**Kick-off: CCTV pipe inspection set**

We build survey equipment to order for drainage contractors and town drainage departments. They want a set for larger sewers: a wheeled camera crawler on a tether, a powered cable reel and a portable console. Plan on 40 sets a year, most going to a single owner with one van and a crew of two.

**In the pipe**
- Passes 400 mm bore. The camera stands within 50 mm of the pipe's axis there, and on the axis from 500 to 700 mm, set from the console with the picture level.
- Sees all round, and at least 90 degrees to either side.
- Reaches 100 m at 25 m/min, and reads distance to 1 %.
- Works in sewage, under up to 10 m of water (IP68).
- A stuck crawler is winched out by its tether: 3 kN.

**Getting there**
- Goes down a 600 mm manhole on a rope. The lifting point takes 400 N.
- Crawler under 25 kg, whole set under 70 kg.
- The reel stands in a van bay 600 wide, 750 deep and 500 high.
- The van gives 230 V and 1000 W.
- The console is carried by hand and used in rain.

**People**
- A cut or unplugged tether must go dead.
- One button stops the whole set.
- Fingers must not reach the reel's drive. Finger gaps follow ISO 13854 (25 mm).
- The tether can be recovered by hand without power, and that must not add a danger when power returns.

**Money**
Aim for 9,000 euros a set in parts and labour, and no more than 3,000 euros of tooling in all. Owners repair these sets themselves, so wearing parts should come from a catalogue.

**Making it**
We have mills, lathes, a saw, welding and an assembly bench. Around us are foundries, moulders, a laser and folding shop, gear cutters, grinders, hardeners, printers of plastic and metal parts, platers, and board makers.

The designer's answer:

**A camera on the axis of a round pipe**

The pipe decides the proportions. In a 400 mm bore the tyres stand on the curved wall, not on the invert. Tyres 206 mm in diameter and 52 mm wide, at a track of 198 mm, make the crawler 250 mm wide, and their shoulders hold it about 35 mm above the invert. The hull has 66 mm under it before that is added.

Tracks would grip silt better, but their belts and rollers wear and are special parts. Four foam-filled trolley tyres come from a catalogue, so I take wheels and steer by skidding.

The camera's axis has to stand about 225 mm above the wheels' ground line in a 500 mm pipe, and about 335 mm in a 700 mm pipe. A single arm would tilt the picture as it rises. Four 210 mm arms in a parallelogram keep it level. From 1 to 66 degrees they lift by 210 x (sin 66 - sin 1) = 188 mm, and carry the axis from 203 to 391 mm.

The head and fork weigh about 2.5 kg, which asks 2.5 x 9.81 x 0.21 = 5.2 N m at the driven shaft. The lift motor and worm give 14 N m. The worm's lead angle is 4 degrees, so it should hold the camera up without current. The lowering eye sits in the deck, near the centre of mass, so the crawler's weight never hangs on the worm.

**Pulling the tether**

120 m of 7 mm tether weighs 7 kg. At a friction of 0.5 it drags with 34 N. A 20 kg crawler on wet concrete, at 0.6, can pull about 120 N before it slips. Grip is the limit, so weight low down is welcome: the inner rim halves are stainless steel, the outer ones aluminium.

Turning on the spot is harder than pulling the tether. The tyres slip both ways at once, so 0.8 of their grip turns it: 196 N x 0.6 x 0.8 / 2 = 47 N a side, or 4.8 N m at the wheels. Each side gives 10 N m continuously and 16 N m at its peak.

Each side has a 90 W motor. It is 128 mm long and the hull is 75 mm wide inside, so it lies lengthwise and turns the rear axle through a 2:1 bevel pair. A chain to the front axle would need a tensioner in a sealed room. Five idlers of the same 22-tooth gear fill the 264 mm wheelbase exactly, and an odd number makes both wheels turn the same way. At the peak a tooth carries 16 N m / 22 mm = 730 N, about 160 MPa at its root, which suits quenched and tempered 42CrMo4. Grip holds a front wheel to 6.1 N m, or 570 MPa on the flanks, where this steel stands some 750.

Power comes down the tether at 110 V. The cable's 2.8 ohm loses 13 V at 4.8 A. Sending the same 500 W at 48 V would take over 10 A and lose 29 V or more.

When the crawler is winched out, 3 kN runs through two trunnions with 8 mm tips. Each takes 1500 N about 4.7 mm from its cheek, so 7 N m bends it to 140 MPa. On a level pull, four M5 screws hold the clevis at 53 MPa each; on a pull 45 degrees upward the lower two see about 140 MPa. The trunnions leave the hinge's middle free for the lead.

**Keeping water out of turning joints**

Plain lip seals are made for about half a bar. Here 10 m of water gives 1 bar from outside, and I fill the hull to 1.3 bar so that a leak blows outward. The axles and the roll shaft therefore run in pairs of 5 bar seals, back to back, on hardened and ground 420 stainless steel. Covers close on O-ring cord.

The fork rolls without end, through a slip ring, and the lens housing swings 110 degrees each way. If fork and camera, 1.2 kg, sat 30 mm off axis, they would ask 0.35 N m. Roll has 0.75 and swing 0.39 N m. Seal friction comes on top and has to be measured. Disc-spring clutches slip at 1.4 and 0.7 N m, so a knock against a pipe joint spares the small gears.

One 220 mm lead with plugs joins hull and head, and bows between the arms. The leads of the deck and of the head's lid have loops, so both can be plugged in before they close.

**A reel with somebody standing beside it**

The drum is 204 mm between flanges on a 127 mm core. A 120 W gear motor with a 17-tooth sprocket gives it 11.5 N m, 23 at its peak. With 13 teeth the drum would have 15 N m, but wind its innermost layer at 5.41 rad/s x 67 mm = 21.7 m/min, short of the 25 asked. The level wind's screw turns at half the drum's speed with a lead of 14 mm, so it lays 7 mm a turn: one tether. Distance is read by a plain 40 mm wheel that touches a straight run of tether and turns none of the pull.

A tooth clutch opens without current, so the drum spools freely or can be cranked. A crank left in would swing at 68 rpm with 23 N m / 0.16 m = 144 N at its grip. A removable crank gets lost. I let it slide out 12 mm and hang still on the shaft. Magnets in its hub then face a switch, and without that signal the drum has no power.

Both chains run inside a clear polycarbonate hood, with an aluminium cover over the right side plate. An insulation monitor and a pilot pair, bridged in the crawler's socket, switch off the tether when it is cut, leaking or unplugged.

**Forty sets and hardly any tooling**

A cast hull or a moulded console would use up the tooling money. The hull, side covers and lamp head are milled from 6061, with bearing seats and pin holes of a side bored in one set-up. Axles and rims are turned, most plates and the arms laser-cut. The reel's frame is sawn from 30 mm slotted profile, which needs tapping and cross-drilling but no welding jig. Rollers are turned acetal. The console is a stock carrying case with a sealed panel. Motors, bearings, chains, tyres and seals are bought.

Axles and gears go in first, then side covers, motors and electronics. The tail's gland is tightened while the hull is open. The deck follows with tower and worm drive already on it, then arms, head and wheels. For service, each wheel comes off with one M6 screw.

**Check**

- 400 mm bore: met. The lowered crawler reaches about 315 mm above the invert, and its camera sits about 37 mm above the axis.
- On the axis from 500 to 700 mm: met, with the picture level.
- View: met; endless roll and 110 degrees each way.
- Reach: met in length; 120 m, of which five turns (about 2 m) stay on the drum. Drum drag and the turn into the pipe add to the tether's 34 N; that pull is to be tested.
- 25 m/min: met outward, with the drum spooling freely, even in a 400 mm pipe, where the tyres roll on their shoulders: 5.06 rad/s x 95 mm = 29 m/min. Met on the way back too: from 100 m the drum winds at about 31 m/min, and its innermost layer at 7.07 rad/s x 67 mm = 28. The full drum pulls with 11.5 N m / 0.116 m = 99 N, against the tether's drag of 34 N.
- Distance to 1 %: to be tested on wet tether.
- 10 m of water: to be tested, each crawler under pressure.
- 3 kN: trunnions and clevis screws hold by the sums above (303 yields from 190 MPa, class 70 screws at 450); the rest of the path, with tether and plug, is to be tested.
- Manhole: the crawler fits a circle of about 550 mm with the lift down, so that the rope passes behind the head, the tail up and the camera straight ahead. How level it hangs is to be tested. The eye stands 12 mm left of the middle; the lean, which widens the circle, has to be worked out.
- Lifting point, 400 N: met; the M8 eye bolt is rated for 140 kg.
- Mass: about 20 kg for the crawler and 60 kg for the set by estimate; to be weighed.
- Van bay: met; 515 x 633 x 414 mm with the crank and the console's angled plug. The mains cable comes with an angled plug too.
- Supply: to be tested. With every drive at its peak the 48 V rail carries 19 A, or 912 W. A power supply of 91 % efficiency would take just over 1000 W, so I specify one of 94 %, which takes 912 W / 0.94 = 970 W.
- Console: the case has a handle and weighs about 7 kg by estimate; rain is to be tested.
- Dead tether, single stop and crank interlock: provided; to be tested on every set.
- Recovery by hand: the clutch allows it. With the crawler skidding, the grip takes about (34 + 118) N x 0.116 m / 0.16 m = 110 N, and more with drum drag and the turn into the pipe; to be tried.
- Finger gaps: 25 mm behind the crank's arm and round the encoder, but missed at the level wind, whose follower runs up against a collar at each end, and whose carriage comes within 12.5 mm of the hood at the right one. The chains are enclosed; a test finger has to confirm it. A fixed guard must close the frame round drum and level wind, save for the tether's slot, whose height and distance have to be worked out. The model that follows has neither this guard nor the crank's spring named below; both hold up its release.
- Cost: not costed; it must be priced against 9,000 and 3,000 euros before release. Stock tyres, profile and case, and the absence of moulds, serve it.
- Wearing parts: from a catalogue, but missed for spur gears, worm, counter wheel, fairlead and acetal rollers. Stock parts must replace them, or the buyers be asked to take our spares.

Weak spots that stay open:
- Drum, tether and level wind stay open until that guard is fitted.
- Tether pulled off by hand still turns a crank that was left in. A spring must replace the ball that now holds the crank in place, and push it off its cross pin when it is let go. Its force has to be found by trial, as a hand must hold the crank in while winding.
- The crawler has no holding brake, and its driver can short the motors only while it has current. The slope it holds without has to be worked out, or a brake added.
- The set has no explosion protection, so the sewer must be proved free of gas. The handbook must order that a gas warner hangs in the manhole throughout, and that the crew presses the stop button at once at its alarm; sewers zoned as explosive stay barred, and the buyers have yet to be asked if that suits them.
- The lift shaft's shoulder under each lower arm is small. Its M5 screw is held to 3 N m: about 200 MPa on 15 mm2, where 6061-T6 yields at some 275.

design.py (build123d, millimetres) builds the pieces and their assembly, and ends with product, the parts list, where each made piece names the folder of its shop programs. Its other words: bodies: what moves as one, the first standing still; joins: how the copies of a body hold; joints: a tree, each at 0 in the pose drawn; stops: copies that meet at the end of a range; loops: pins that close a linkage; couples: gears, screws, belts and cables; followers: pushed along until they touch; springs: their two ends; cables: drawn only; order: each copy with the way it comes from, and how far; show: about six seconds of the product at work; beside: lies by the product; yearly: how many are made in a year; spec: the ratings, loads, sizes and flows of such a product; drives: what moves each axis; tools: tool points with their payload. Part 1 of 8:

FILE: design.py
"""CCTV pipe inspection set: four-wheel crawler, powered cable reel and suitcase console."""

import math

from build123d import *


UP, DOWN, FORE, AFT, LEFT, RIGHT = (0, 0, 1), (0, 0, -1), (1, 0, 0), (-1, 0, 0), (0, 1, 0), (0, -1, 0)
SIDES = (1, -1)
CUT = Mode.SUBTRACT


def sin(degrees):
    return math.sin(math.radians(degrees))


def cos(degrees):
    return math.cos(math.radians(degrees))


def tan(degrees):
    return math.tan(math.radians(degrees))


def ring_of(radius, count, start=0):
    return [(radius * cos(start + k * 360 / count), radius * sin(start + k * 360 / count)) for k in range(count)]


# ---- Standard sizes
PITCH = {1.6: 0.35, 2: 0.4, 2.5: 0.45, 3: 0.5, 4: 0.7, 5: 0.8, 6: 1, 8: 1.25, 10: 1, 12: 1.5, 16: 1.5, 22: 1.5}
TAP_DRILL = {1.6: 1.25, 2: 1.6, 2.5: 2.05, 3: 2.5, 4: 3.3, 5: 4.2, 6: 5, 8: 6.8, 10: 9, 12: 10.5, 16: 14.5}
CLEAR = {1.6: 1.8, 2: 2.4, 2.5: 2.9, 3: 3.4, 4: 4.5, 5: 5.5, 6: 6.6, 8: 9}
CAP_HEAD = {1.6: (3, 1.5), 2: (3.8, 1.5), 2.5: (4.5, 2), 3: (5.5, 2.5), 4: (7, 3), 5: (8.5, 4), 6: (10, 5), 8: (13, 6)}  # ISO 4762: head, key
BUTTON_HEAD = {3: (5.7, 2), 4: (7.6, 2.5), 5: (9.5, 3), 6: (10.5, 4), 8: (14, 5)}  # ISO 7380: head, key
B6902, B6800, B6700 = (15, 28, 7), (10, 19, 5), (10, 15, 4)  # ball bearings: bore, outside, width
B3800 = (10, 19, 7)  # double-row angular contact bearing
NEEDLE_BORE, NEEDLE_OD, NEEDLE_L = HK1210 = (12, 16, 10)  # drawn cup needle bearing
NEEDLE_NEEDLE, NEEDLE_N, NEEDLE_WALL = 1.5, 22, 0.5
AXLE_SEAL, ROLL_SEAL = (15, 26, 7), (17, 30, 7)  # pressure lip seals in DIN 3760 sizes; they stand in pairs, back to back, with grease between them
CORD, GROOVE_W, GROOVE_H = 1.5, 2, 1.15  # O-ring cord and its groove
KEYWAY = {4: (2.5, 1.8), 5: (3, 2.3), 6: (3.5, 2.8)}  # DIN 6885: depth in shaft, in hub
PIVOT_D, PIVOT_L, PIVOT_THREAD, PIVOT_THREAD_L, PIVOT_NECK = 8, 10, 6, 11, (4.6, 2.6)  # ISO 7379 shoulder screw
PIVOT_TAP_L = PIVOT_THREAD_L + 2
LEAD_IN, PLAY, TIGHT = 0.5, 0.04, 0.03
SEAT_FIT, RING_FIT, SLIP_FIT = 0.005, 0.02, 0.01  # each bearing has one tight ring: a k5 shaft in an H7 bore, or an N7 bore round a g6 shaft
END_FLOAT = 0.2  # of the axles and the worm, whose two bearings lie between shoulders in different pieces
DOWEL, DOWEL_SET = (3, 8), 4  # ISO 2338 pin, and how deep it is pressed in
DOWEL_ROOM = DOWEL[1] - DOWEL_SET + 0.5
DOWEL_SLOT, DOWEL_LEAD = (0.02, 1), 0.3  # one dowel of each pair stands in a slot, so much wider and longer than the pin; the chamfer of its mouth
HALL, MAGNET, ROLL_MAGNET, GLUE_GAP = (10, 6, 2.5), (5, 4), (3, 2), 0.1  # home switches and their magnets
GLAND = {12: (14, 17), 20: (24, 24)}  # EN 62444 cable glands: across flats, height
M12_MOUNT, M12_ELBOW, LOOM_D = (16, 10), (24, 30), 6  # IEC 61076-2-101: the socket's thread and its length; height and reach of the angled plug
M12_FLAT, M12_FLANGE, M12_NUT, M12_SEAL = 7, (22, 4), (19, 3), 17  # the flat that clocks the socket, from its axis; its flange, lock nut and O-ring
CLIP_W, CLIP_T, CLIP_REACH, LOOM_CLIP, LEAD_CLIP = 10, 1.2, 8, 8, 3  # nylon P-clips: band, from the cable's side to the screw, and the two sizes
BOARD_T = 1.6

CRAWLER = Location((-263, -311, 0), (0, 0, -57.5))  # its own x points forward, y to the left
CONSOLE = Location((281, -314, 0), (0, 0, -28))
LIFT_POSE, ROLL_POSE, SWING_POSE, TAIL_POSE, CRANK_POSE, LID_POSE = 21.5, 14, 40, 45, 19, 115

# ---- Wheels
TYRE_D, TYRE_W, TYRE_SHOULDER, TYRE_LUGS, LUG_GAP, LUG_DEPTH = 206, 52, 8, 50, 3.5, 3.5
BEAD_D, BEAD_W, RIM_D, RIM_LIP, RIM_DISH = 94, 38, 112, 3, 84  # 200 x 50 trolley tyre
RIM_WEB, RIM_PILOT_D, RIM_PILOT_L, RIM_CAP = 13, 30, 8, 12
RIM_BOLTS, BEAD_SQUEEZE, BEAD_STRETCH = ring_of(30, 4, 45), 1, 2.5  # the tyre is stretched onto its seat, and the rim halves squeeze each bead
WHEELBASE, TRACK, AXLE_Z = 264, 198, TYRE_D / 2
AXLES = (-WHEELBASE / 2, WHEELBASE / 2)

# ---- Hull and its covers
HULL_REAR, HULL_FRONT, HULL_Y, HULL_BOTTOM, HULL_TOP, BOW = -175, 136, 47, 66, 154, 18
LUG_R, LUG_Y = 37, 34
BAY_X, BAY_Y, BAY_FLOOR, BAY_R = (-163, 120), 37.5, 76.5, 8.5
DECK_T, DECK_LEDGE, DECK_Y, DECK_CHAMFER = 8, 4, 39, 3
DECK_TOP = HULL_TOP + DECK_T
DECK_SCREWS = [(x, s * 43.4) for x in range(-166, 130, 58) for s in SIDES]
SIDE_T, GEAR_ROOM, GEAR_ROOM_R, BOSS_D, BOSS_END = 11, 8.5, 25, 38, 84.5
SIDE_SCREW_R, SIDE_SEAL_R, SIDE_CHAMFER = 32.5, 27.5, 0.8
SIDE_SCREWS = [(x, s * SIDE_SCREW_R) for x in range(-110, 111, 55) for s in SIDES] + [(s * (WHEELBASE / 2 + SIDE_SCREW_R), 0) for s in SIDES]
SIDE_DOWELS, SIDE_DOWEL, HULL_DOWEL_SET = [(s * 82.5, s * SIDE_SCREW_R) for s in SIDES], (4, 16), 6
DECK_VALVE = (-30, 10)
DECK_EYE, EYE_BOSS = (9, 12), (22, 14)  # the lowering eye stands over the centre of mass
EYE_BOLT = dict(thread=8, length=13, collar=20, outside=36, inside=20)  # DIN 580 M8
PLUG_ROOM = ((24, 118), 68, 4)  # pocket in the deck over the main board: length, width, depth

# ---- Wheel drive
SPUR_M, SPUR_Z, SPUR_W, SPUR_BACKLASH = 2, 22, 7, 0.1
IDLERS = [AXLES[0] + k * SPUR_M * SPUR_Z for k in range(1, 6)]
IDLER_PIN, IDLER_BUSH = (8, 18), (8.05, 10, 8)  # the bush is E10 once it is pressed in
AXLE_D, COLLAR_D, COLLAR_L, STUB_D, WHEEL_SEAT_D, GEAR_HUB = 15, 18, 1, 12, 14, (26, 14)
GEAR_Y = HULL_Y + COLLAR_L
OUTER_BEARING_Y = GEAR_Y + GEAR_HUB[1]
SEAL_LAND = (AXLE_D - 0.02, OUTER_BEARING_Y + B6902[2], BOSS_END)  # hardened and ground: diameter, from, to
AXLE_END = TRACK / 2 + RIM_PILOT_L
BEVEL_M, BEVEL_Z, BEVEL_FACE = 1.5, (16, 32), 8
MOTOR_Y, MOTOR_FACE, MOTOR_PLATE_T, MOTOR_FOOT = 18.5, AXLES[0] + 48, 21, (-156, 14, 6)
BEVEL_SEAT = (24.1, 37)
BEVEL_PIN_AT, MOTOR_PLATE_TOP, MOTOR_SCREW_GRIP = 40.5, AXLE_Z + 16, 14
DRIVE_MOTOR = dict(d=36, gear=45, can=35, length=128, boss=22, shaft=8, reach=22, bolts=14, screw=3)
FOOT_SCREWS, FOOT_DOWELS, FOOT_DOWEL = [(-140, -8), (-140, 8), (-112, 0)], [(-151, 0), (-121, 0)], (4, 20)  # the dowels stand proud, to be drawn
GEAR_KEY, WHEEL_KEY, BEVEL_KEY = (5, GEAR_HUB[1], GEAR_Y + GEAR_HUB[1] / 2), (5, 20, TRACK / 2 - 3), (4, 12, 30.8)  # width, length, middle

# ---- Electrics in the hull
POSTS = [(x, s * 25) for x in (52, 112) for s in SIDES]
CONVERTER, CONVERTER_FLANGE, POST_L = (61, 58, 26), 2, 45
MAIN_BOARD_X, MAIN_BOARD_Y, MAIN_NOTCH = (27, 118), 35, (6, 16)
MAIN_PLUGS = dict(left=(34, 21), lift=(34, 0), right=(34, -21), supply=(106, 0), tether=(68, 30.5), head=(72, -30.5), rear=(96, -30.5), home=(44, 31), brake=(60, 0))
RESISTOR_AT, RESISTOR = (14, 0), ((-5, 16), 16, 5)  # TO-247, from its screw
MAIN_BOARD_Z = BAY_FLOOR + CONVERTER_FLANGE + POST_L

# ---- Lift
ARM_L, ARM_W, ARM_EYE, ARM_T, ARM_Y, ARM_HEX = 210, 14, 20, 6.35, 31.1, 10
LIFT_A = (-106, 173)  # driven pivot
ARM_STEP = (-27, 18)  # from the lower to the upper arm
LIFT_B = (LIFT_A[0] + ARM_STEP[0], LIFT_A[1] + ARM_STEP[1])
LIFT_RANGE, LIFT_TOP = (1, 68), 66  # the controller halts at LIFT_TOP, short of the stops
ARM_HEEL, STOP_PIN, STOP_PIN_SET, STOP_REACH = 24, (6, 18), 10, 20  # the upper arms' heels meet two pins in the tower
STOP_ASIDE = (ARM_W + STOP_PIN[0]) / 2
LIFT_STOP = (LIFT_B[0] - STOP_REACH * cos(LIFT_RANGE[1]) + STOP_ASIDE * sin(LIFT_RANGE[1]), LIFT_B[1] - STOP_REACH * sin(LIFT_RANGE[1]) - STOP_ASIDE * cos(LIFT_RANGE[1]))
LIFT_HOME_R, LIFT_HOME_ANGLE = 19, -52  # the wheel's magnet faces the switch when the lift is down
LIFT_SWITCH, WHEEL_MAGNET = [ring_of(LIFT_HOME_R, 1, LIFT_HOME_ANGLE - turned)[0] for turned in (0, LIFT_RANGE[0])]
TOWER_X, TOWER_Y, TOWER_TOP = (-154, -70), 30, 204
WHEEL_ROOM = (58, 26, 201)  # length, width, ceiling
TOWER_ROOM_X, TOWER_SOCKET = (-146, LIFT_A[0] + WHEEL_ROOM[0] / 2), (-134, 0)  # the head's lead starts over the upper arms' pivot, so the lift asks little slack of it
LIFT_SHAFT_D, LIFT_BUSH, ARM_BUSH = 12, (12, 16, 9, 20), (8, 10, 9.5, 15)  # bushes: bore, outside, length, flange
LIFT_BUSH_SEAT, LIFT_SEAL_Y, WORM_WHEEL_PIN_Y = LIFT_BUSH[2] - 0.8, TOWER_Y - LIFT_BUSH[2], 9  # each O-ring lies in a step that its bush closes
SHAFT_GLAND = 2.5  # a running O-ring's bore is so much wider than its shaft
SHAFT_LEAD, GLAND_LEAD = (1.1, 15, 2), (0.5, 30)  # lead-ins for the lift's O-rings, on the shaft (ISO 3601-2) and in the tower: length, angle, blend
WORM_M, WORM_D, WORM_L, WORM_WHEEL_Z, WORM_WHEEL_W, WORM_BACKLASH = 1.5, 21, 26, 34, 10, 0.12
WORM_ANGLE = math.degrees(math.asin(WORM_M / WORM_D))
WORM_LEAD = math.pi * WORM_M / cos(WORM_ANGLE)
WORM_Z = LIFT_A[1] - (WORM_D + WORM_M * WORM_WHEEL_Z / cos(WORM_ANGLE)) / 2 - 0.1
WORM_SEATS, WORM_SCREW_AT, WORM_BORE_L = (-33.5, 21), 16.5, 17
BLOCK_T, BLOCK_R, BLOCK_EAR, BLOCK_SCREW_Y = 10, 16.5, 8, 22.5
BLOCK_X = (LIFT_A[0] + WORM_SEATS[0] - BLOCK_T / 2, LIFT_A[0] + WORM_SEATS[1] + BLOCK_T / 2)
TOWER_SCREWS = [(x, s * BLOCK_SCREW_Y) for x in BLOCK_X for s in SIDES]
BLOCK_DOWEL_Y, TOWER_DOWELS = 17, [(LIFT_A[0] - s * 14, s * BLOCK_SCREW_Y) for s in SIDES]
BLOCK_DOWELS = [(x, s * BLOCK_DOWEL_Y) for x in BLOCK_X for s in SIDES]
LIFT_MOTOR = dict(d=32, gear=43, can=25, length=96, boss=16, shaft=6, reach=18, bolts=13, screw=3)
REAR_CAMERA_Z, REAR_CAMERA_SEAL, REAR_CAMERA_PILOT = 186, 14.5, (12, 6)
REAR_CAMERA_EARS, REAR_CAMERA_SCREWS = (44, 10, 3), [(s * 17.5, 0) for s in SIDES]

# ---- Lamp head and roll drive; x = 0 is the lamps' face, z = 0 the roll axis
HEAD_L, HEAD_Y, HEAD_BOTTOM, HEAD_TOP = 66, TOWER_Y, -36, 77
BROW_Y, BROW_BOTTOM, CROWN_R = (45, 37), 35, (83, 74)  # at the face, at the rear
HEAD_A = (-24, -26)
HEAD_B = (HEAD_A[0] + ARM_STEP[0], HEAD_A[1] + ARM_STEP[1])
LAMP_Y, LAMP_Z, LAMP_D, LAMP_DEPTH, LAMP_SEAL, LAMP_GLASS_T = 21, 56, 31, 11, 35, 8
LAMP_SCREWS = [(0, 71), (-39, 42), (39, 42), (0, 41)]  # the last one, behind the fork
LAMP_BOARD_SCREWS = [(0, 10.5), (0, -10.5)]
LAMP_LEDS = ring_of(7, 3, 0)
REFLECTOR_CUP, REFLECTOR_WALL = [(5, 0.2), (5, 0.7), (6.2, 2), (8.4, 4.3)], 0.5  # diameter and height over the board: each LED stands in its cup's throat
LAMP_WIRE = (10.5, 56)
ACCESSORY_X, HEAD_VALVE = -26, (-11, 10)
HEAD_ROOM_Y, HEAD_ROOM_Z, HEAD_FLOOR = 13, (-13, 61), -17
HEAD_LID_T, HEAD_LID_Z, HEAD_SOCKET_Z, HEAD_SOCKET_TURN = 4.76, (-28, 68), 47, -75  # the plug points down, and past the lowering eye
HEAD_LID_SCREWS = [(s * 22, z) for s in SIDES for z in (-21, 20, 60)]
NOSE_D, NOSE_L, NECK_D, NECK_END, SPIGOT_D, SPIGOT_L = 56, 20, 38, 42, 40, 5
NOSE_SCREWS = ring_of(24, 4, 45)
ROLL_BEARINGS, ROLL_BORE, ROLL_FLANGE = (-SPIGOT_L, 19), 8.5, (40, 5)
CAPSULE_D, DOG, DOG_LUG = 8, (12, 3, 2.6), 2  # the slip ring's rotor lies loose in the shaft, whose slotted nose drives its lugs: nose, its length, slot
FLANGE_SCREWS, FLANGE_SEAL = ring_of(15.5, 4, 45), 15
FINE_M, FINE_Z, FINE_W, FINE_BACKLASH, PINION_HUB = 0.5, (22, 72), 3, 0.04, (9, 3)  # roll and swing gears
FINE_CENTRES = FINE_M * sum(FINE_Z) / 2
ROLL_GEAR_X, ROLL_GEAR_END, ROLL_END = -6, -14, -16.5
# The roll and swing gears are free on their shafts and clamped by a disc spring: they slip at 1.4 and 0.7 N m when the camera is struck
ROLL_SPRING, SWING_SPRING, SPRING_RECESS = (16.3, 31.5, 0.8, 1.14), (11.2, 22.5, 0.6, 0.8), (0.5, 0.9)  # DIN 2093 C: bore, outside, thickness, fitted height; the recess's play and depth
ROLL_COLLAR, ROLL_HOME = (24, 4.76), (0, 14)
ROLL_PLATE_T, ROLL_PLATE_SCREWS, RING_SCREWS = 3.04, [(-7.5, 37), (7.5, 37)], [(-9, 0), (9, 0)]
ROLL_PLATE_TOP, ROLL_DOWELS, HEAD_POST = 50, [(-6, 44), (6, 44)], (25, 8)
HEAD_PLUGS = dict(lead=(0, 50.3), capsule=(-3.9, 43.4), lamps=(8, 43.4), motor=(0, 57.1), home=(0, 36.8))
ROLL_MOTOR = dict(d=16, gear=18, can=15.8, length=41, boss=7, shaft=3, reach=14, bolts=6, screw=2)

# ---- Fork and lens housing; the origin lies on the swing axis
SWING_X, SWING_RANGE = 131, 110
FORK_D, FORK_H, FORK_Y, FORK_GAP, FORK_BACK, FORK_THROAT = 92, 56, 42, 27.3, -87, -49
CHANNEL_X, CHANNEL_W, CHANNEL_FLOOR, CROSS_X = (-70, 12), 16, 33, -63
CHEEK_X, CHEEK_H, CHEEK_T = (-78, 19), 37, 3.04
CHEEK_SCREWS = [(x, s * 14.5) for x in (-66, 6) for s in SIDES]
FORK_VALVE, FORK_PLUG = (-74, 0), (CROSS_X, 21)
POD_D, POD_Y, POD_FRONT, FACE_T, FACE_CHAMFER = 78, 27, 24, 8, 0.8
POD_ROOM, POD_FLOOR, POD_STEP, RING_ROOM = (40, 56), -22, 3, (63, 45, 4.2)
WINDOW_D, WINDOW_T, APERTURE, BEZEL_T = 40, 3, 33, 2.5
FACE_LEDS = [(28 * sin(a), s * 28 * cos(a)) for s in SIDES for a in (-41, 0, 41)]
FACE_SCREWS, FACE_SCREW_SEAT = [(s * 10.8, t * 31) for s in SIDES for t in SIDES], 3.5
RING_BOARD_SCREWS, RING_PADS = [(19.5, 12), (-19.5, -12)], (-18, 2)
ZOOM, CARRIER_T, CARRIER_TAB_Y = (40, 28, 29), 1.52, 12.4
CARRIER_EDGE, CARRIER_TAB, N20_HOLES = (-14, 26), (11, 7.5), [(0, 4), (-4.5, CLEAR[1.6]), (4.5, CLEAR[1.6])]
ZOOM_SCREWS, CARRIER_SCREWS = [(-4, -9), (-4, 9)], [(-9, 21), (2, 21)]
CARRIER_DOWELS, MOTOR_NICHE = [(-3.5, 21), (-3.5, -21)], (45, (-27, -13))
N20_GEAR, N20_CAN, N20_L, N20_REACH = 12.5, 15, 33.5, 9.3  # with the long gearbox of 1000:1 and an encoder
SWING_MOTOR_ANGLE, SWING_GEAR_Y, SWING_HEX, LOOM_BORE = -60.7, 15.9, 7, 7
SWING_BEARING_Y, PIVOT_LAND, PIVOT_SEAL_Y, PIVOT_HEAD, PIVOT_LEAD = 20.8, 15, 30, 20, 0.4  # the bearings lie on the dry side of the O-rings
SWING_HUB, SWING_HOME_X = dict(barrel=11, groove=10.5, flange=22, spigot=13, start=14.3), -16
SWING_CLIP_Y = SWING_GEAR_Y + SPRING_RECESS[1] - SWING_SPRING[3] - 1
SWING_MOTOR = (FINE_CENTRES * cos(SWING_MOTOR_ANGLE), FINE_CENTRES * sin(SWING_MOTOR_ANGLE))

# ---- Tail
TAIL_PIVOT, TAIL_D, TAIL_FLAT, TAIL_GAP, TAIL_NECK, TAIL_THREAD, TAIL_BORE = (-218, 112), 30, 14, 0.6, 22, (56, 68), 12
CLEVIS_END, CLEVIS_Y, CLEVIS_H, CLEVIS_WEB, CLEVIS_BASE = -238, 21.7, 40, 13, (8, 36)
CLEVIS_SCREWS = [(s * 29.5, TAIL_PIVOT[1] + t * 12) for s in SIDES for t in SIDES]
TAIL_SOCKET, TAIL_INSERT_L, TAIL_MOUTH, TAIL_KEY, TAIL_SEAL_Z, TAIL_SLOT = (15, 25), 14, (17, 3.5), (4, 3), 60, (10, 26)  # the plug's nose seals in the bore and is keyed in its mouth
TAIL_PIN_THREAD, TAIL_PIN_HEAD, TAIL_PIN_RELIEF = 10, (13, 4), (8.6, 1.5)  # two trunnions M10 x 1 leave the hinge's axis free for the lead
PLUG_END, GUARD_D, GUARD_R, GUARD_BEND, GUARD_TURN, GUARD_L = 100, 11, 34, 78, 72, 28
TETHER_D = 7

# ---- Reel frame; x across, y from the front to the rear
BAR, SLOT_W, SLOT_LIP, SLOT_DEPTH, SLOT_ROOM, BAR_BORE = 30, 8.2, 2.2, 9, 16.5, 6.8  # 30 x 30 profile, slot 8
REEL_W, REEL_D, REEL_H, KNEE_Z, SLANT = 370, 520, 410, 180, 25
POST_X, INNER_X = (REEL_W - BAR) / 2, REEL_W / 2 - BAR
SILL_Z, TOP_Z, MID_Y, REAR_Y = 23, REEL_H - BAR / 2, 337, REEL_D - BAR / 2
KNEE_MID = KNEE_Z - BAR / 2 * tan(SLANT / 2)
SLANT_L, TOP_BAR_SEAT = 225, 6
TOP_BAR_AT = (BAR / 2 + (SLANT_L + BAR / 2) * sin(SLANT), KNEE_MID + (SLANT_L + BAR / 2) * cos(SLANT))
RAIL_START = TOP_BAR_AT[0] + BAR / 2 / cos(SLANT) + (TOP_Z - TOP_BAR_AT[1]) * tan(SLANT)
CROSS_Y, KNEE_BAR_Z = (100, 465), 155
PLATE_T = 4.76
PLATE_X = INNER_X - PLATE_T
PLATE_NUTS = {"front": (112,), "slant": (60, 130), "mid": (165, 270)}
FLOOR_SCREWS = [(s * 140, y) for y in CROSS_Y for s in SIDES]
FLOOR_Z = SILL_Z + BAR / 2 + PLATE_T
GUSSET = (28, 26, 4, 16)  # leg, width, wall, screw
FOOT_T, FOOT_PEG = 4, 10  # rubber caps under the posts
ANCHORS = {"front": (46,), "slant": (196, 213), "rail": (150,)}
POST_CLIPS = (280, 180, 90)  # the mains run down the left rear post, the signals down the left middle post
LEAD_CLIPS, RING_CLIP = [(y, 275) for y in (108, 245, 312)], (293, 165)  # on the left plate, for the leads of encoder and slip ring

# ---- Drum and its drive
DRUM_AT, DRUM_FLANGE_D, DRUM_W, DRUM_FLANGE_T, PACK_D = (290, 228), 336, 204, 3.04, 232
CORE_D, CORE_WALL, HUB_LIP, HUB_T, HUB_D = 127, 3.175, 3, 10, 36
TIE_RODS, TIE_ROD_L = ring_of(46, 4, 45), 224
# Five turns always stay on the core. The first runs on through a slot in the left flange, under a clamp and into a plug
TETHER_WAY_X, TETHER_SLOT, CLAMP_Y, CLAMP, CLAMP_GROOVE = 68, (8, 44), 55, (30, 40, 9), 6
CLAMP_STUDS = [(TETHER_WAY_X + s * 9.5, CLAMP_Y + t * 13) for s in SIDES for t in SIDES]
DRUM_PLUG_AT, DRUM_PLUG = (-5, 104), (50, 18, 16)
DRUM_PLUG_STUDS = [(DRUM_PLUG_AT[0] + s * 16, DRUM_PLUG_AT[1] - 15) for s in SIDES]
FINGER_GAP = 25  # ISO 13854, from the frame to the crank and to the encoder
# The crank's hub turns freely on the shaft. Pushed in, as drawn, its slot takes a cross pin; for powered running it is pulled out, and hangs still. A ball holds it in either place
CRANK_X, CRANK_HUB, CRANK_PILOT, CRANK_SHIFT = REEL_W / 2 + FINGER_GAP, (52, 36), (25, 2), 12
CRANK_PIN, CRANK_SLOT, CRANK_BOLTS, CRANK_EYE = (6, 40), (6.5, 15), ring_of(18, 4, 45), 66
CRANK_PIN_X = CRANK_X - CRANK_HUB[1] + CRANK_SLOT[1] - CRANK_PIN[0] / 2
# Magnets in the hub's skirt face a Hall switch only while the crank is pulled out and hangs down; without its signal the drum has no power
CRANK_SKIRT, CRANK_MAGNET, CRANK_MAGNET_STEP = (42, 8), (5, 2), 15  # the skirt's bore and length
CRANK_MAGNET_Z, CRANK_MAGNET_ANGLES = CRANK_SKIRT[1] / 2 - CRANK_HUB[1], [90 + k * CRANK_MAGNET_STEP for k in (-1, 0, 1)]
CRANK_SWITCH_X = CRANK_X + CRANK_MAGNET_Z + CRANK_SHIFT
BRACKET_T, BRACKET_W, BRACKET_SCREWS, CRANK_LEAD_CLIPS = 1.9, 14, [(0, s * 53) for s in SIDES], (155, 70)  # on the right middle post
DETENT_X, DETENT_GROOVE, DETENT_BODY, DETENT_BALL, DETENT_STROKE = 196, (2.5, 0.7), (6, 15), 3.5, 1
DETENT_SINK = (DETENT_BALL - math.sqrt(DETENT_BALL ** 2 - DETENT_GROOVE[0] ** 2)) / 2
DRUM_SHAFT_D, DRUM_SHAFT_X = 20, (-181, CRANK_X + CRANK_PILOT[1] + CRANK_SHIFT)
DRUM_KEYS = [(6, 20, -104), (6, 56, 122)]
CHAIN_P, CHAIN_ROLLER, CHAIN_H, TOOTH_T = 9.525, 6.35, 8.26, 5.3  # ISO 606, 06B-1
DRIVE_CHAIN, WIND_CHAIN = dict(x=120, teeth=(30, 17), links=70), dict(x=140, teeth=(15, 30), links=62, angle=197)
UNIT_BOLTS, UNIT_END, UNIT_L = 35.5, 45, 25  # oval flange bearing KFL004, 90 long with its bolts 71 apart
SLIP_RING_D, RING_STAY_R, RING_STAY_ANGLE = 54, 23, 30
CRANK_L, CRANK_T, GRIP_L, GRIP_D = 160, 7.94, 100, 24
GEARHEAD, GEARHEAD_X, REEL_MOTOR_D, REEL_MOTOR_L = 70, (-5, 97), 62, 112
# The motor drives its sprocket through a tooth clutch, which falls open without current: the drum then spools freely, or is cranked
CLUTCH_D, CLUTCH_SLEEVE, CLUTCH_TAB, CLUTCH_X = 57, 18, (2, 10), dict(sleeve=105, armature=127, rotor=134, coil=139, end=160)
DRAG_AT, DRAG_SCREW, DRAG_GAP = (160, 165), (6, 60), 1  # a thumb screw brakes or parks the free drum by its left flange
REEL_MOTOR_Z = FLOOR_Z + GEARHEAD / 2
SUPPLY_AT, SUPPLY, DRIVER_AT, DRIVER = (-25, 450), (215, 125, 45), (110, 432), (45, 100, 30)
BOOSTER_AT, BOOSTER, FLOOR_EARTH, CHAIN_SET = (25, 315), (140, 74, 36), (-141, 420), 3
RELAY_AT, RELAY, LEAK_AT, LEAK_MONITOR = (-24, 222), (56, 50, 40), (62, 222), (60, 90, 36)


def chain_centres(teeth, links, **_):
    """Distance between two sprockets that takes a whole number of links."""
    radii = [CHAIN_P / 2 / sin(180 / n) for n in teeth]
    centres = CHAIN_P * (links - sum(teeth) / 2) / 2
    for _ in range(20):
        lean = math.asin((radii[0] - radii[1]) / centres)
        centres = CHAIN_P * (links - teeth[0] * (0.5 + lean / math.pi) - teeth[1] * (0.5 - lean / math.pi)) / 2 / math.cos(lean)
    return centres


DRIVE_CHAIN["angle"] = 180 + math.degrees(math.asin((DRUM_AT[1] - REEL_MOTOR_Z) / chain_centres(**DRIVE_CHAIN)))
REEL_MOTOR_Y = DRUM_AT[0] + chain_centres(**DRIVE_CHAIN) * cos(DRIVE_CHAIN["angle"])
GEARHEAD_SCREWS = [(x, REEL_MOTOR_Y + y) for x in (10, 82) for y in (0, 26)]
SUPPLY_SCREWS = [(SUPPLY_AT[0] + s * 75, SUPPLY_AT[1] - 25) for s in SIDES]
DRIVER_SCREWS = [(DRIVER_AT[0], DRIVER_AT[1] - 15 + s * 25) for s in SIDES]
BOOSTER_SCREWS = [(BOOSTER_AT[0] + s * 50, BOOSTER_AT[1]) for s in SIDES]
RELAY_SCREWS, LEAK_SCREWS = [[(x + s * 20, y) for s in SIDES] for x, y in (RELAY_AT, LEAK_AT)]
FLOOR_UNIT_SCREWS = SUPPLY_SCREWS + DRIVER_SCREWS + BOOSTER_SCREWS + RELAY_SCREWS + LEAK_SCREWS

# ---- Level wind and rollers
WIND_AT = (DRUM_AT[0] + chain_centres(**WIND_CHAIN) * cos(WIND_CHAIN["angle"]), DRUM_AT[1] + chain_centres(**WIND_CHAIN) * sin(WIND_CHAIN["angle"]))
WIND_D, WIND_LEAD, WIND_JOURNAL, WIND_BUSH = 20, 14, 12, (12, 14, 6, 20)
WIND_STROKE = 13.5 * WIND_LEAD / 2  # to each side
ROD_D, ROD_BUSH, GUIDE_ROD, FRONT_ROD = 9.525, (9.57, 12.7, 15.9), (108, 311), (6, 206)  # 3/8 in ground bar
CARRIAGE_X, CARRIAGE_W, CARRIAGE_Y, CARRIAGE_Z, CARRIAGE_GAP = 81, 44, (70, 120), (198, 326), 20
CARRIAGE_BOX, CARRIAGE_NECK, CARRIAGE_BROW = 280, 82, 56
FAIRLEAD_Y, FAIRLEAD_Z, EYE_SLOT, BELL_MOUTH, FAIRLEAD_SCREWS = 50, (216, 274), (12, 38, 245), 8, [(s * 14, 63) for s in SIDES]
# The tether runs off the top of the drum to the front roller, straight within 8 degrees from full drum to empty; the counter's nip lies on that line and turns none of the pull.
TETHER_SLOPE = 20
COUNTER_AT, COUNTER_D, PINCH_D, PINCH_BORE, COUNTER_W = (100, 228), 40, 20, 6.5, 14
ENCODER_D, ENCODER_L = 28, 32
PINCH_CORE, PINCH_SQUEEZE, PINCH_Y, PINCH_TRAVEL, ENCODER_BUSH = 12, 1, 88, 2, 6.5
PINCH_PIN_D, PINCH_PIN_X, PINCH_FLAT, PINCH_CLIP = 6.35, (-30, 27), 2.6, (5.8, 0.7)  # 1/4 in bar
PINCH_WASHER = (6.4, 12, 1.6)  # one slides on each side of the carriage, and they keep the pin square
PINCH_CLIP_X = CARRIAGE_W / 2 + PINCH_WASHER[2] + PLAY
PINCH_SPRING, PINCH_SPRING_X = dict(wire=1, outer=6.3, active_coils=34, free_length=66, fitted_length=53), 16  # 45 N together; at the drum's peak the tether lifts with 28
PINCH_Z = COUNTER_AT[1] + math.sqrt(((COUNTER_D + PINCH_D) / 2 + TETHER_D - PINCH_SQUEEZE) ** 2 - (PINCH_Y - COUNTER_AT[0]) ** 2)
FOLLOWER_SCREWS = [(s * 16, WIND_AT[0] - 21) for s in SIDES]
ROLLER_AT, ROLLER_D, ROLLER_END_D, ROLLER_END_L, ROLLER_L, ROLLER_AXLE, ROLLER_BORE_L = (-42, 174), 46, 62, 16, 311, 12, 32
ROLLER_BLOCK, ROLLER_BLOCK_SCREW_Z = (24, 54, 18), 138
SIDE_ROLLER_Y, SIDE_ROLLER_D, SIDE_ROLLER_L, SIDE_ROLLER_SEAT = -20, 27, 24, 19.7

# ---- Chain guard: a clear hood round both chains, which stay in view, and a cover outside the right plate that comes off for service
HOOD_T, HOOD_BEND, HOOD_X, HOOD_TAB, GUARD_GAP = 2, 2, (108, 129), 21, 1  # its web steps outward where the carriage runs
HOOD_FOOT, HOOD_LEAN, HOOD_STEP_SLOPE = (88, FLOOR_Z + 5), 14, 50  # leads pass under its lower edge
HOOD_KNEE_Z, HOOD_BROW_Z, HOOD_TOP = 87, 207, 288
HOOD_DRUM_HOLE, HOOD_WIND_HOLE, HOOD_NOTCH, HOOD_SCREW_HOLE = 110, 40, 62, 5.5
HOOD_TAB_SCREW_Z, HOOD_TAB_SCREW_AT, HOOD_POST_SCREW_Z, HOOD_WASHER = (125, 180), 13, (260, 80), (4.3, 9, 0.8)
COVER_T, COVER_NOTCH, COVER_POST_GAP, COVER_SCREW = 3.04, (258, 178), 7, (75, 140)  # it comes off past the clips on the middle post
COVER_SCREWS = [COVER_SCREW, *LEAD_CLIPS[:2], RING_CLIP]  # the right plate's clip holes are free for it

# ---- Button box
BOX_Y, BOX_H, BOX_T, BOX_BEND, BOX_POST_L = (430, REEL_D), 50, 1.21, 1.5, 45
BOX_NUTS, BOX_POSTS = (450, 478), [(s * x, y) for x, y in ((115, 505), (68, 442)) for s in SIDES]
BUTTON_Z, REEL_BUTTONS, POWER_X, STOP_X, BUTTON_PLATE = 387, (-47, -16, 16, 47), -94, 94, (243, 36, 0.91)
PLATE_GASKET, BOX_PILOT_Z, BOX_SEAL = (248, 41, 1), 374, (1.5, 6, 0.3)  # the floor's edge seal: wall, width, squeeze
INLET_X, LINK_X, SOCKET_HOLE = -50, 50, 20.2
MAINS_WAY, SIGNAL_WAY, BOX_GLAND = (-132, 486), (-132, 452), (20, 13, 7)  # mains and signals leave apart, through glands
FUSES_X, FUSE_HOLE, FUSE_DEPTH, BOX_EARTH, ELBOW = (-85, 15), 12.2, 28, (-18, 503), (29, 32)  # the fuses of the mains and of the console's feed

# ---- Console; x to the right, y toward the hinge
CASE, CASE_R, CASE_H, CASE_WALL, CASE_LIP, LID_H = (368, 276), 24, 104, 4, 10, 50
HINGE_Y, HANDLE_Z, LOCK_X = 154, 58, 145
PANEL, PANEL_R, PANEL_T, PANEL_Z, OVERLAY, OVERLAY_T = (356, 264), 18, 3.04, 99.5, (326, 242), 0.5
PANEL_SCREWS = [(s * 168, t * 124) for s in SIDES for t in SIDES]
PANEL_FRAME, FRAME_WALL, FRAME_GAP, FRAME_H = (324, 240), 4, 0.1, 18  # the case maker's panel frame: its opening, wall, play and height
FRAME_FIXINGS, PANEL_SEAL = [(t * 95, 84) for t in SIDES], (5, 1.2, 0.4)  # screws under the case's rim; the seal's foot, its rebate and its squeeze
KEYBOARD_SEAL = (5, 1, 1.5)  # foam: width, rebate, thickness
PURGE_VALVE, LID_GROOVE = (20, 5, 68), (2, 1.5)  # the case's vent: diameter, height, level; the seal's groove in the lid's rim
KEYBOARD, KEYBOARD_Y, KEY_PITCH = (276, 108), -34, 16.8
KEYBOARD_STUDS = [(s * 145, KEYBOARD_Y + t * 40) for s in SIDES for t in SIDES]
STICKS, PADS = [(s * 142, 74) for s in SIDES], [(s * 61, 98) for s in SIDES]
BUTTONS = [(s * x, y) for s in SIDES for x, y in ((32, 90), (32, 108), (92, 90), (92, 108), (111, 74))]
PILOTS, PANEL_GROMMET = [(x, 33) for x in (66, 84, 102)] + [(111, 56)], (0, 112)
SOCKET_AT, LINK_D, LINK_PLUG_L, BOOT_L = (82, 58), 8, 62, 40
SCREEN, SCREEN_T, SCREEN_Y, SCREEN_RIM, SCREEN_GAP, SCREEN_PLATE_Z = (282, 180), 24, -34, 12, 1.2, CASE_H + 36
SCREEN_PLATE_SCREWS = [(s * 158, t * 100) for s in SIDES for t in SIDES]
VESA = [(s * 37.5, SCREEN_Y + t * 37.5) for s in SIDES for t in SIDES]  # VESA 75
COMPUTER, COMPUTER_AT, CASE_BOSS_Z = (180, 130, 45), (-55, -62), 14
CASE_FOOT_X, CASE_FOOT, CASE_FOOT_SCREWS = 114, (22, 36, 62), (34, 52)  # rear feet, which keep the open case upright: width, reach, height
COMPUTER_SCREWS = [(COMPUTER_AT[0] + s * 97, COMPUTER_AT[1] + t * 45) for s in SIDES for t in SIDES]
IO_BOARD, IO_BOARD_AT = (70, 90), (115, -30)
IO_PLUGS = dict(link=(8, 39), computer=(-29, -15), panel=(-29, 15), sticks=(29, 10))
IO_BOARD_SCREWS = [(s * 30, t * 40) for s in SIDES for t in SIDES]


# ==== Features that the pieces are built from

def at(point, way=UP, x=None):
    """A place whose z axis points along way."""
    return Location(Plane(origin=point, z_dir=way, x_dir=x))


def on_x(x, points):
    return [(x, y, z) for y, z in points]


def on_y(y, points):
    return [(x, y, z) for x, z in points]


def on_z(z, points):
    return [(x, y, z) for x, y in points]


def outline(corners):
    """A polygon; a third number rounds that corner."""
    with BuildSketch(mode=Mode.PRIVATE) as sketch:
        with BuildLine():
            Polyline(*[c[:2] for c in corners], close=True)
        make_face()
        for u, v, radius in [c for c in corners if len(c) > 2]:
            fillet(sketch.vertices().sort_by_distance((u, v, 0))[0], radius)
    return sketch.sketch


def oblong(u, v, radius=0):
    """A rectangle from u[0] to u[1] and v[0] to v[1]; one number is a centred width."""
    (u0, u1), (v0, v1) = [w if isinstance(w, tuple) else (-w / 2, w / 2) for w in (u, v)]
    with BuildSketch(mode=Mode.PRIVATE) as sketch:
        with Locations(((u0 + u1) / 2, (v0 + v1) / 2)):
            if not radius:
                Rectangle(abs(u1 - u0), abs(v1 - v0))
            elif radius * 2 < min(u1 - u0, v1 - v0) - 1e-6:
                RectangleRounded(u1 - u0, v1 - v0, radius)
            else:
                SlotOverall(max(u1 - u0, v1 - v0), 2 * radius, rotation=90 * (v1 - v0 > u1 - u0))
    return sketch.sketch


def discs(d, points=((0, 0),)):
    with BuildSketch(mode=Mode.PRIVATE) as sketch:
        with Locations(*points):
            Circle(d / 2)
    return sketch.sketch


def hexagon(across_flats, point=(0, 0)):
    return outline([(point[0] + u, point[1] + v) for u, v in ring_of(across_flats / 2 / cos(30), 6)])


def pad(sketch, axis, start, end, mode=Mode.ADD):
    """Extrudes a sketch along "x" (it lies in y, z), "y" (in x, z) or "z" (in x, y)."""
    low, high = sorted((start, end))
    plane = {"x": Plane.YZ.offset(low), "y": Plane.XZ.offset(-high), "z": Plane.XY.offset(low)}[axis]
    extrude([plane * face for face in sketch.faces()], amount=high - low, dir=plane.z_dir, mode=mode)


def revolved(profile):
    """A solid of revolution about z from corners (diameter, z); a third number chamfers that corner."""
    corners, points = [Vector(c[0] / 2, 0, c[1]) for c in profile], []
    for k, (corner, given) in enumerate(zip(corners, profile)):
        beside = (corners[k - 1], corners[(k + 1) % len(corners)])
        points += [corner + (other - corner).normalized() * given[2] for other in beside] if len(given) > 2 and given[2] else [corner]
    return Solid.revolve(Face(Wire.make_polygon(points)), 360, Axis.Z)


def turn(profile, place=Location(), mode=Mode.ADD):
    add(revolved(profile).moved(place), mode=mode)


def sleeve(bore, outside, start, end, lead=0):
    return [(bore, start, lead * bool(bore)), (outside, start, lead), (outside, end, lead), (bore, end, lead * bool(bore))]


def holes(points, way, *steps, lead=0, point=False):
    """Holes into a face that looks along way, in steps of (diameter, depth); lead chamfers the mouth, point leaves the drill's cone."""
    profile, top = [(0, 0)] + [(steps[0][0] + 2 * lead, 0)] * bool(lead), lead
    for d, depth in steps:
        profile, top = profile + [(d, -top), (d, -depth)], depth
    tool = revolved(profile + [(0, -top - point * steps[-1][0] / 2 / tan(59))])
    add([tool.moved(at(p, way)) for p in points], mode=CUT)


def tapped(points, way, size, depth, under=(), past=2):
    """Blind threads, drilled some pitches past their end; under: a counterbore above them."""
    holes(points, way, *under, (size, depth), (TAP_DRILL[size], depth + past * PITCH[size]), point=True)


def dowelled(points, way, d, depth):
    """Blind reamed holes for pins, drilled a little deeper."""
    holes(points, way, (d, depth), (round(d - 0.2, 1), depth + 1), lead=DOWEL_LEAD, point=True)


def slotted(points, way, d, depth, lead=0):
    """The slot for the first of two dowels. It points at the second, which has a reamed hole, so their distance may scatter."""
    face = Plane(origin=points[0], x_dir=Vector(points[1]) - Vector(points[0]), z_dir=-Vector(way))
    width, length = [d + over for over in DOWEL_SLOT]
    extrude(face * oblong(length, width, width / 2), amount=depth, mode=CUT)
    if lead:
        extrude(face * oblong(length + 2 * lead, width + 2 * lead, width / 2 + lead), amount=lead, taper=45, mode=CUT)


def band(path, width=GROOVE_W):
    """The strip along a sketch's edge: a seal's groove."""
    edge = path.face().outer_wire()
    return Face(edge.offset_2d(width / 2), [edge.offset_2d(-width / 2)])

def keyseat(key, shaft_d):
    """A DIN 6885 seat on the +x side of a shaft along z."""
    width, length, middle = key
    pad(oblong(width, (middle - length / 2, middle + length / 2), width / 2), "x", shaft_d / 2 - KEYWAY[width][0], shaft_d, CUT)


def keyway(width, bore, start, end):
    pad(oblong((0, bore / 2 + KEYWAY[width][1]), width), "z", start, end, CUT)


def involute(module, teeth, backlash, radius):
    """Half a tooth's angle at a radius, for 20 degrees of pressure angle."""
    base = module * teeth / 2 * cos(20)
    roll = math.acos(min(base / radius, 1))
    return math.degrees((math.pi * module / 2 - backlash) / (module * teeth) + tan(20) - math.radians(20) - math.tan(roll) + roll)


def gear_outline(module, teeth, backlash):
    """Involute teeth, with a tooth on +x."""
    pitch = module * teeth / 2
    root, tip = pitch - 1.25 * module, pitch + module
    foot = max(root, pitch * cos(20))
    edges = []
    for k in range(teeth):
        def spot(radius, side, middle=k * 360 / teeth):
            angle = middle + side * involute(module, teeth, backlash, radius)
            return Vector(radius * cos(angle), radius * sin(angle))
        edges += [Edge.make_three_point_arc(spot(foot, -1), spot(pitch, -1), spot(tip, -1)), Edge.make_line(spot(tip, -1), spot(tip, 1)),
                  Edge.make_three_point_arc(spot(tip, 1), spot(pitch, 1), spot(foot, 1)), Edge.make_line(spot(root, 1), spot(root, -1, (k + 1) * 360 / teeth))]
        if foot > root:
            edges += [Edge.make_line(spot(root, side), spot(foot, side)) for side in SIDES]
    return Face(Wire(edges))


def in_mesh(gear_angle, toward, teeth):
    """The turn of a pinion that lies in the direction toward from its gear; teeth: pinion, gear."""
    return toward + 180 + 180 / teeth[0] + (toward - gear_angle) * teeth[1] / teeth[0]


# ==== Standard parts

def make_screw(kind, size, length):
    """"cap" ISO 4762, "button" ISO 7380, "set" ISO 4026, "rod" DIN 976."""
    tip = [(0, -length), (size, -length, min(0.12 * size, 0.6))]
    with BuildPart() as screw:
        if kind == "cap":
            (head, key), top = CAP_HEAD[size], size
            turn(tip + [(size, 0), (head, 0), (head, top, size / 10), (0, top)])
        elif kind == "button":
            (head, key), top = BUTTON_HEAD[size], 0.55 * size
            turn(tip + [(size, 0), (head, 0), (head, 0.15 * top), (0.85 * head, 0.55 * top), (1.25 * key, top), (0, top)])
        else:
            key, top = {2: 0.9, 3: 1.5}.get(size, size / 2), 0
            turn(tip + [(size, 0), (0, 0)])
        if kind != "rod":
            pad(hexagon(key), "z", top - 0.45 * size, top, CUT)
    return screw.part


def make_ring(bore, outside, length, lead=0):
    """Washers, plain bushes and pins."""
    with BuildPart() as ring:
        turn(sleeve(bore, outside, 0, length, lead))
    return ring.part


def make_inner_ring(bore, outside, width):
    return make_ring(bore, bore + 0.32 * (outside - bore), width)


def make_outer_ring(bore, outside, width):
    return make_ring(bore + 0.32 * (outside - bore) + 0.1, outside, width)


def make_needle_cup():
    with BuildPart() as cup:
        Cylinder(NEEDLE_OD / 2, NEEDLE_L)
        fillet(cup.edges().filter_by(GeomType.CIRCLE), 0.8 * NEEDLE_WALL)  # drawn and rolled over
        Cylinder(NEEDLE_OD / 2 - NEEDLE_WALL, NEEDLE_L - 2 * NEEDLE_WALL, mode=Mode.SUBTRACT)
        Cylinder(NEEDLE_BORE / 2 + 0.2 * NEEDLE_NEEDLE, NEEDLE_L, mode=Mode.SUBTRACT)  # the lips keep the cage in
    return Pos(0, 0, NEEDLE_L / 2) * cup.part


def make_needle_needles():
    middle, room = (NEEDLE_BORE + NEEDLE_NEEDLE) / 2, NEEDLE_L - 2 * NEEDLE_WALL
    with BuildPart() as needles:
        Cylinder(middle + 0.25 * NEEDLE_NEEDLE, room - 0.2)  # the cage
        Cylinder(middle - 0.2 * NEEDLE_NEEDLE, room, mode=Mode.SUBTRACT)
        with PolarLocations(middle, NEEDLE_N):
            Cylinder(NEEDLE_NEEDLE / 2 - 0.01, room - 0.4 * NEEDLE_NEEDLE - 0.6)
    return Pos(0, 0, NEEDLE_L / 2) * needles.part


def make_disc_spring(bore, outside, thickness, height):
    """As fitted; the outer edge stands on z = 0."""
    with BuildPart() as spring:
        turn([(outside, 0), (outside, thickness), (bore, height), (bore, height - thickness)])
    return spring.part


def make_home_switch():
    with BuildPart() as switch:
        pad(oblong(*HALL[:2], 1), "z", 0, HALL[2])
    return switch.part


def make_eye_bolt(thread, length, collar, outside, inside):
    with BuildPart() as bolt:
        turn([(0, -length), (thread, -length, 0.75), (thread, 0), (collar, 0), (collar, 2.7), (4.5, 6), (0, 6)])
        with Locations(Location((0, 0, outside / 2), (90, 0, 0))):
            Torus((outside + inside) / 4, (outside - inside) / 4 - 0.1)
    return bolt.part


def make_flanged_bush(bore, outside, length, flange):
    with BuildPart() as bush:
        turn([(bore, 1), (flange, 1), (flange, 0), (outside, 0), (outside, 1 - length), (bore, 1 - length)])
    return bush.part


def make_lip_seal(shaft, outside, width):
    with BuildPart() as seal:
        turn([(shaft + 1, width), (outside, width), (outside, 0, 0.5), (outside - 3, 0), (outside - 3, width - 2), (shaft + 4, width - 2), (shaft + 4, 1), (shaft - 0.4, 1), (shaft - 0.4, 2.5)])
    return seal.part


def make_o_ring(bore):
    with BuildPart() as ring:
        Torus((bore + CORD) / 2, CORD / 2)
    return ring.part


def make_cord(path):
    """A spliced O-ring cord along a sketch's edge."""
    edge = path.face().outer_wire()
    with BuildPart() as cord:
        with BuildSketch(Plane(origin=edge @ 0, z_dir=edge % 0)):
            Circle(CORD / 2)
        sweep(path=edge)
    return cord.part


def make_key(width, length, _=None):
    """DIN 6885 form A; it lies along z, from x = 0 outward."""
    with BuildPart() as key:
        pad(oblong(width, length, width / 2), "x", 0, width)
    return key.part


def make_circlip(groove, thickness=1):
    """DIN 471."""
    with BuildPart() as clip:
        pad(discs(groove + 3.6, [(0.4, 0)]), "z", 0, thickness)
        pad(oblong((-groove / 2 - 3, 0), 7, 1.5), "z", 0, thickness)
        pad(discs(groove), "z", 0, thickness, CUT)
        pad(oblong((-groove - 1, 0), 1), "z", 0, thickness, CUT)
    return clip.part


def make_nut(size, across_flats, height):
    with BuildPart() as nut:
        pad(hexagon(across_flats), "z", 0, height)
        pad(discs(size), "z", 0, height, CUT)
    return nut.part


def make_shoulder_screw(length):
    neck, neck_l = PIVOT_NECK
    with BuildPart() as screw:
        turn([(0, -PIVOT_THREAD_L), (PIVOT_THREAD, -PIVOT_THREAD_L, 0.6), (PIVOT_THREAD, -neck_l), (neck, -neck_l), (neck, 0),
              (PIVOT_D - PLAY, 0), (PIVOT_D - PLAY, length), (13, length), (13, length + 5.5, 0.6), (0, length + 5.5)])
        pad(hexagon(4), "z", length + 2.2, length + 5.5, CUT)
    return screw.part


def make_gland(size, cable, thread_l):
    """Brass cable gland with a pitch of 1.5."""
    flats, height = GLAND[size]
    with BuildPart() as gland:
        turn([(cable, -thread_l), (size, -thread_l, 0.6), (size, 0), (size + 1, 0), (size + 1, height - 3), (size - 3, height), (cable, height)])
        pad(hexagon(flats) - discs(size), "z", 0, 4)
        pad(hexagon(flats) - discs(size), "z", 7, height - 4)
    return gland.part


def socket_section(play=0):
    """The M12 socket's neck, or with play its hole; the flat lies toward -x."""
    with BuildSketch(mode=Mode.PRIVATE) as sketch:
        Circle(M12_MOUNT[0] / 2 + play)
        add(oblong((-M12_MOUNT[0], -M12_FLAT - play), M12_MOUNT[0]), mode=CUT)
        fillet(sketch.vertices().group_by(Axis.X)[0], 2.5)
    return sketch.sketch


def make_loom_socket():
    """Goes in from behind its wall, which lies on z = 0. Its flat sets where the plug's elbow points, and its nut draws the O-ring tight."""
    (_, length), (flange, thickness) = M12_MOUNT, M12_FLANGE
    with BuildPart() as socket:
        turn(sleeve(0, flange, -thickness, 0))
        pad(socket_section(), "z", 0, length)
        pad(band(discs(M12_SEAL + CORD)), "z", -GROOVE_H, 0, CUT)
        holes([(0, 0, length)], UP, (12, 8))
    return socket.part


def make_p_clip(cable):
    """Its screw stands at the origin, and the cable runs along y."""
    x, _, z = in_clip(cable)
    with BuildPart() as clip:
        pad(discs(cable + 2 * CLIP_T, [(x, z)]) + oblong((x, CLIP_W / 2), (0, 2 * CLIP_T)) - discs(cable, [(x, z)]), "y", -CLIP_W / 2, CLIP_W / 2)
        holes([(0, 0, 2 * CLIP_T)], UP, (4.4, 2 * CLIP_T))
    return clip.part


def in_clip(cable, along=0):
    return -cable / 2 - CLIP_REACH, along, cable / 2 + CLIP_T


def make_loom_plug():
    """Moulded on the head's lead, which leaves along +x."""
    height, reach = M12_ELBOW
    with BuildPart() as plug:
        turn([(0, -4), (12, -4, 0.5), (12, 4.5), (15, 4.5, 0.5), (15, 14), (14, 14), (14, height + 7, 2), (0, height + 7)])
        turn(sleeve(0, 11, 0, reach, 1), at((0, 0, height), FORE))
        holes([(reach, 0, height)], FORE, (LOOM_D, 12))
    return plug.part


def make_valve():
    """Fill valve M6 with a tyre-valve core."""
    with BuildPart() as valve:
        turn([(2.5, -6), (6, -6, 0.5), (6, 0), (7.7, 0), (7.7, 11), (0, 11), (0, 8), (2.5, 8)])
        pad(hexagon(10) - discs(7), "z", 0, 4)
    return valve.part


def make_valve_cap(outside):
    with BuildPart() as cap:
        turn([(7.7, 0), (outside, 0), (outside, 9, 1.5), (0, 9), (0, 7), (7.7, 7)])
    return cap.part


def motor_bolts(motor):
    return ring_of(motor["bolts"], 2) if motor["screw"] == 2 else ring_of(motor["bolts"], 4, 45)


def make_gear_motor(motor):
    """Planetary gearhead, motor and encoder; the face lies on z = 0."""
    d, can, gear, length = motor["d"], motor["can"], motor["gear"], motor["length"]
    with BuildPart() as case:
        turn([(0, -length), (can - 1, -length, 1), (can - 1, 10 - length), (can, 10 - length), (can, -gear), (d, -gear), (d, 0, 0.3), (motor["boss"] - PLAY, 0), (motor["boss"] - PLAY, 2),
              (motor["shaft"] + 0.05, 2), (motor["shaft"] + 0.05, -8), (motor["shaft"] + 2, -8), (motor["shaft"] + 2, -10.1), (0, -10.1)])
        holes(on_z(0, motor_bolts(motor)), UP, (motor["screw"], 2 * motor["screw"] + 1))
    return case.part


def make_motor_shaft(motor, pin_at=None):
    d, reach = motor["shaft"], motor["reach"]
    with BuildPart() as shaft:
        turn([(0, -10.05), (d + 1.9, -10.05), (d + 1.9, -8.05), (d, -8.05), (d, reach, 0.3), (0, reach)])
        if pin_at:
            holes([(d, 0, pin_at)], FORE, (3, 2 * d))
        else:
            pad(oblong((d / 2 - 0.5, d), d), "z", 3, reach, CUT)
    return shaft.part


# ==== Crawler: wheels

def make_tyre():
    crown, shoulder, half = TYRE_D / 2, TYRE_D / 2 - TYRE_SHOULDER, TYRE_W / 2
    bore, bead = (BEAD_D - BEAD_STRETCH) / 2, BEAD_W / 2 + BEAD_SQUEEZE
    with BuildPart() as tyre:
        with BuildSketch(Plane.XZ):
            with BuildLine():
                Polyline((RIM_D / 2 + 1, bead), (bore, bead), (bore, -bead), (RIM_D / 2 + 1, -bead))
                for s in SIDES:
                    ThreePointArc((RIM_D / 2 + 1, s * bead), (crown - half, s * half), (shoulder, s * (half - 1.5)))
                ThreePointArc((shoulder, half - 1.5), (crown, 0), (shoulder, 1.5 - half))
            make_face()
        revolve(axis=Axis.Z)
        gaps = []
        for s in SIDES:  # staggered grooves from each shoulder to the centre rib
            floor = [(crown - LUG_DEPTH, 5), (crown - LUG_DEPTH - 2.5, 16), (shoulder - LUG_DEPTH, half - 4), (shoulder - 9, half + 1), (crown + 2, half + 1), (crown + 2, 4)]
            side = Face(Wire.make_polygon([(r, z * tan(8) - LUG_GAP / 2, s * z) for r, z in floor]))
            gaps += [Solid.extrude(side, (0, LUG_GAP, 0)).rotate(Axis.Z, (k + s / 4) * 360 / TYRE_LUGS) for k in range(TYRE_LUGS)]
        add(gaps, mode=CUT)
    return tyre.part


def make_inner_rim():
    edge = BEAD_W / 2 + RIM_LIP
    with BuildPart() as rim:
        turn([(WHEEL_SEAT_D, -RIM_WEB, LEAD_IN), (RIM_DISH, -RIM_WEB), (RIM_DISH, -edge, 1), (RIM_D, -edge, 1), (RIM_D, -BEAD_W / 2, LEAD_IN), (BEAD_D, -BEAD_W / 2), (BEAD_D, 0, 1),
              (RIM_PILOT_D - PLAY, 0), (RIM_PILOT_D - PLAY, RIM_PILOT_L - 0.5, LEAD_IN), (WHEEL_SEAT_D, RIM_PILOT_L - 0.5, LEAD_IN)])
        holes(on_z(0, RIM_BOLTS), UP, (5, RIM_WEB))
        keyway(WHEEL_KEY[0], WHEEL_SEAT_D, -RIM_WEB, RIM_PILOT_L)
    return rim.part
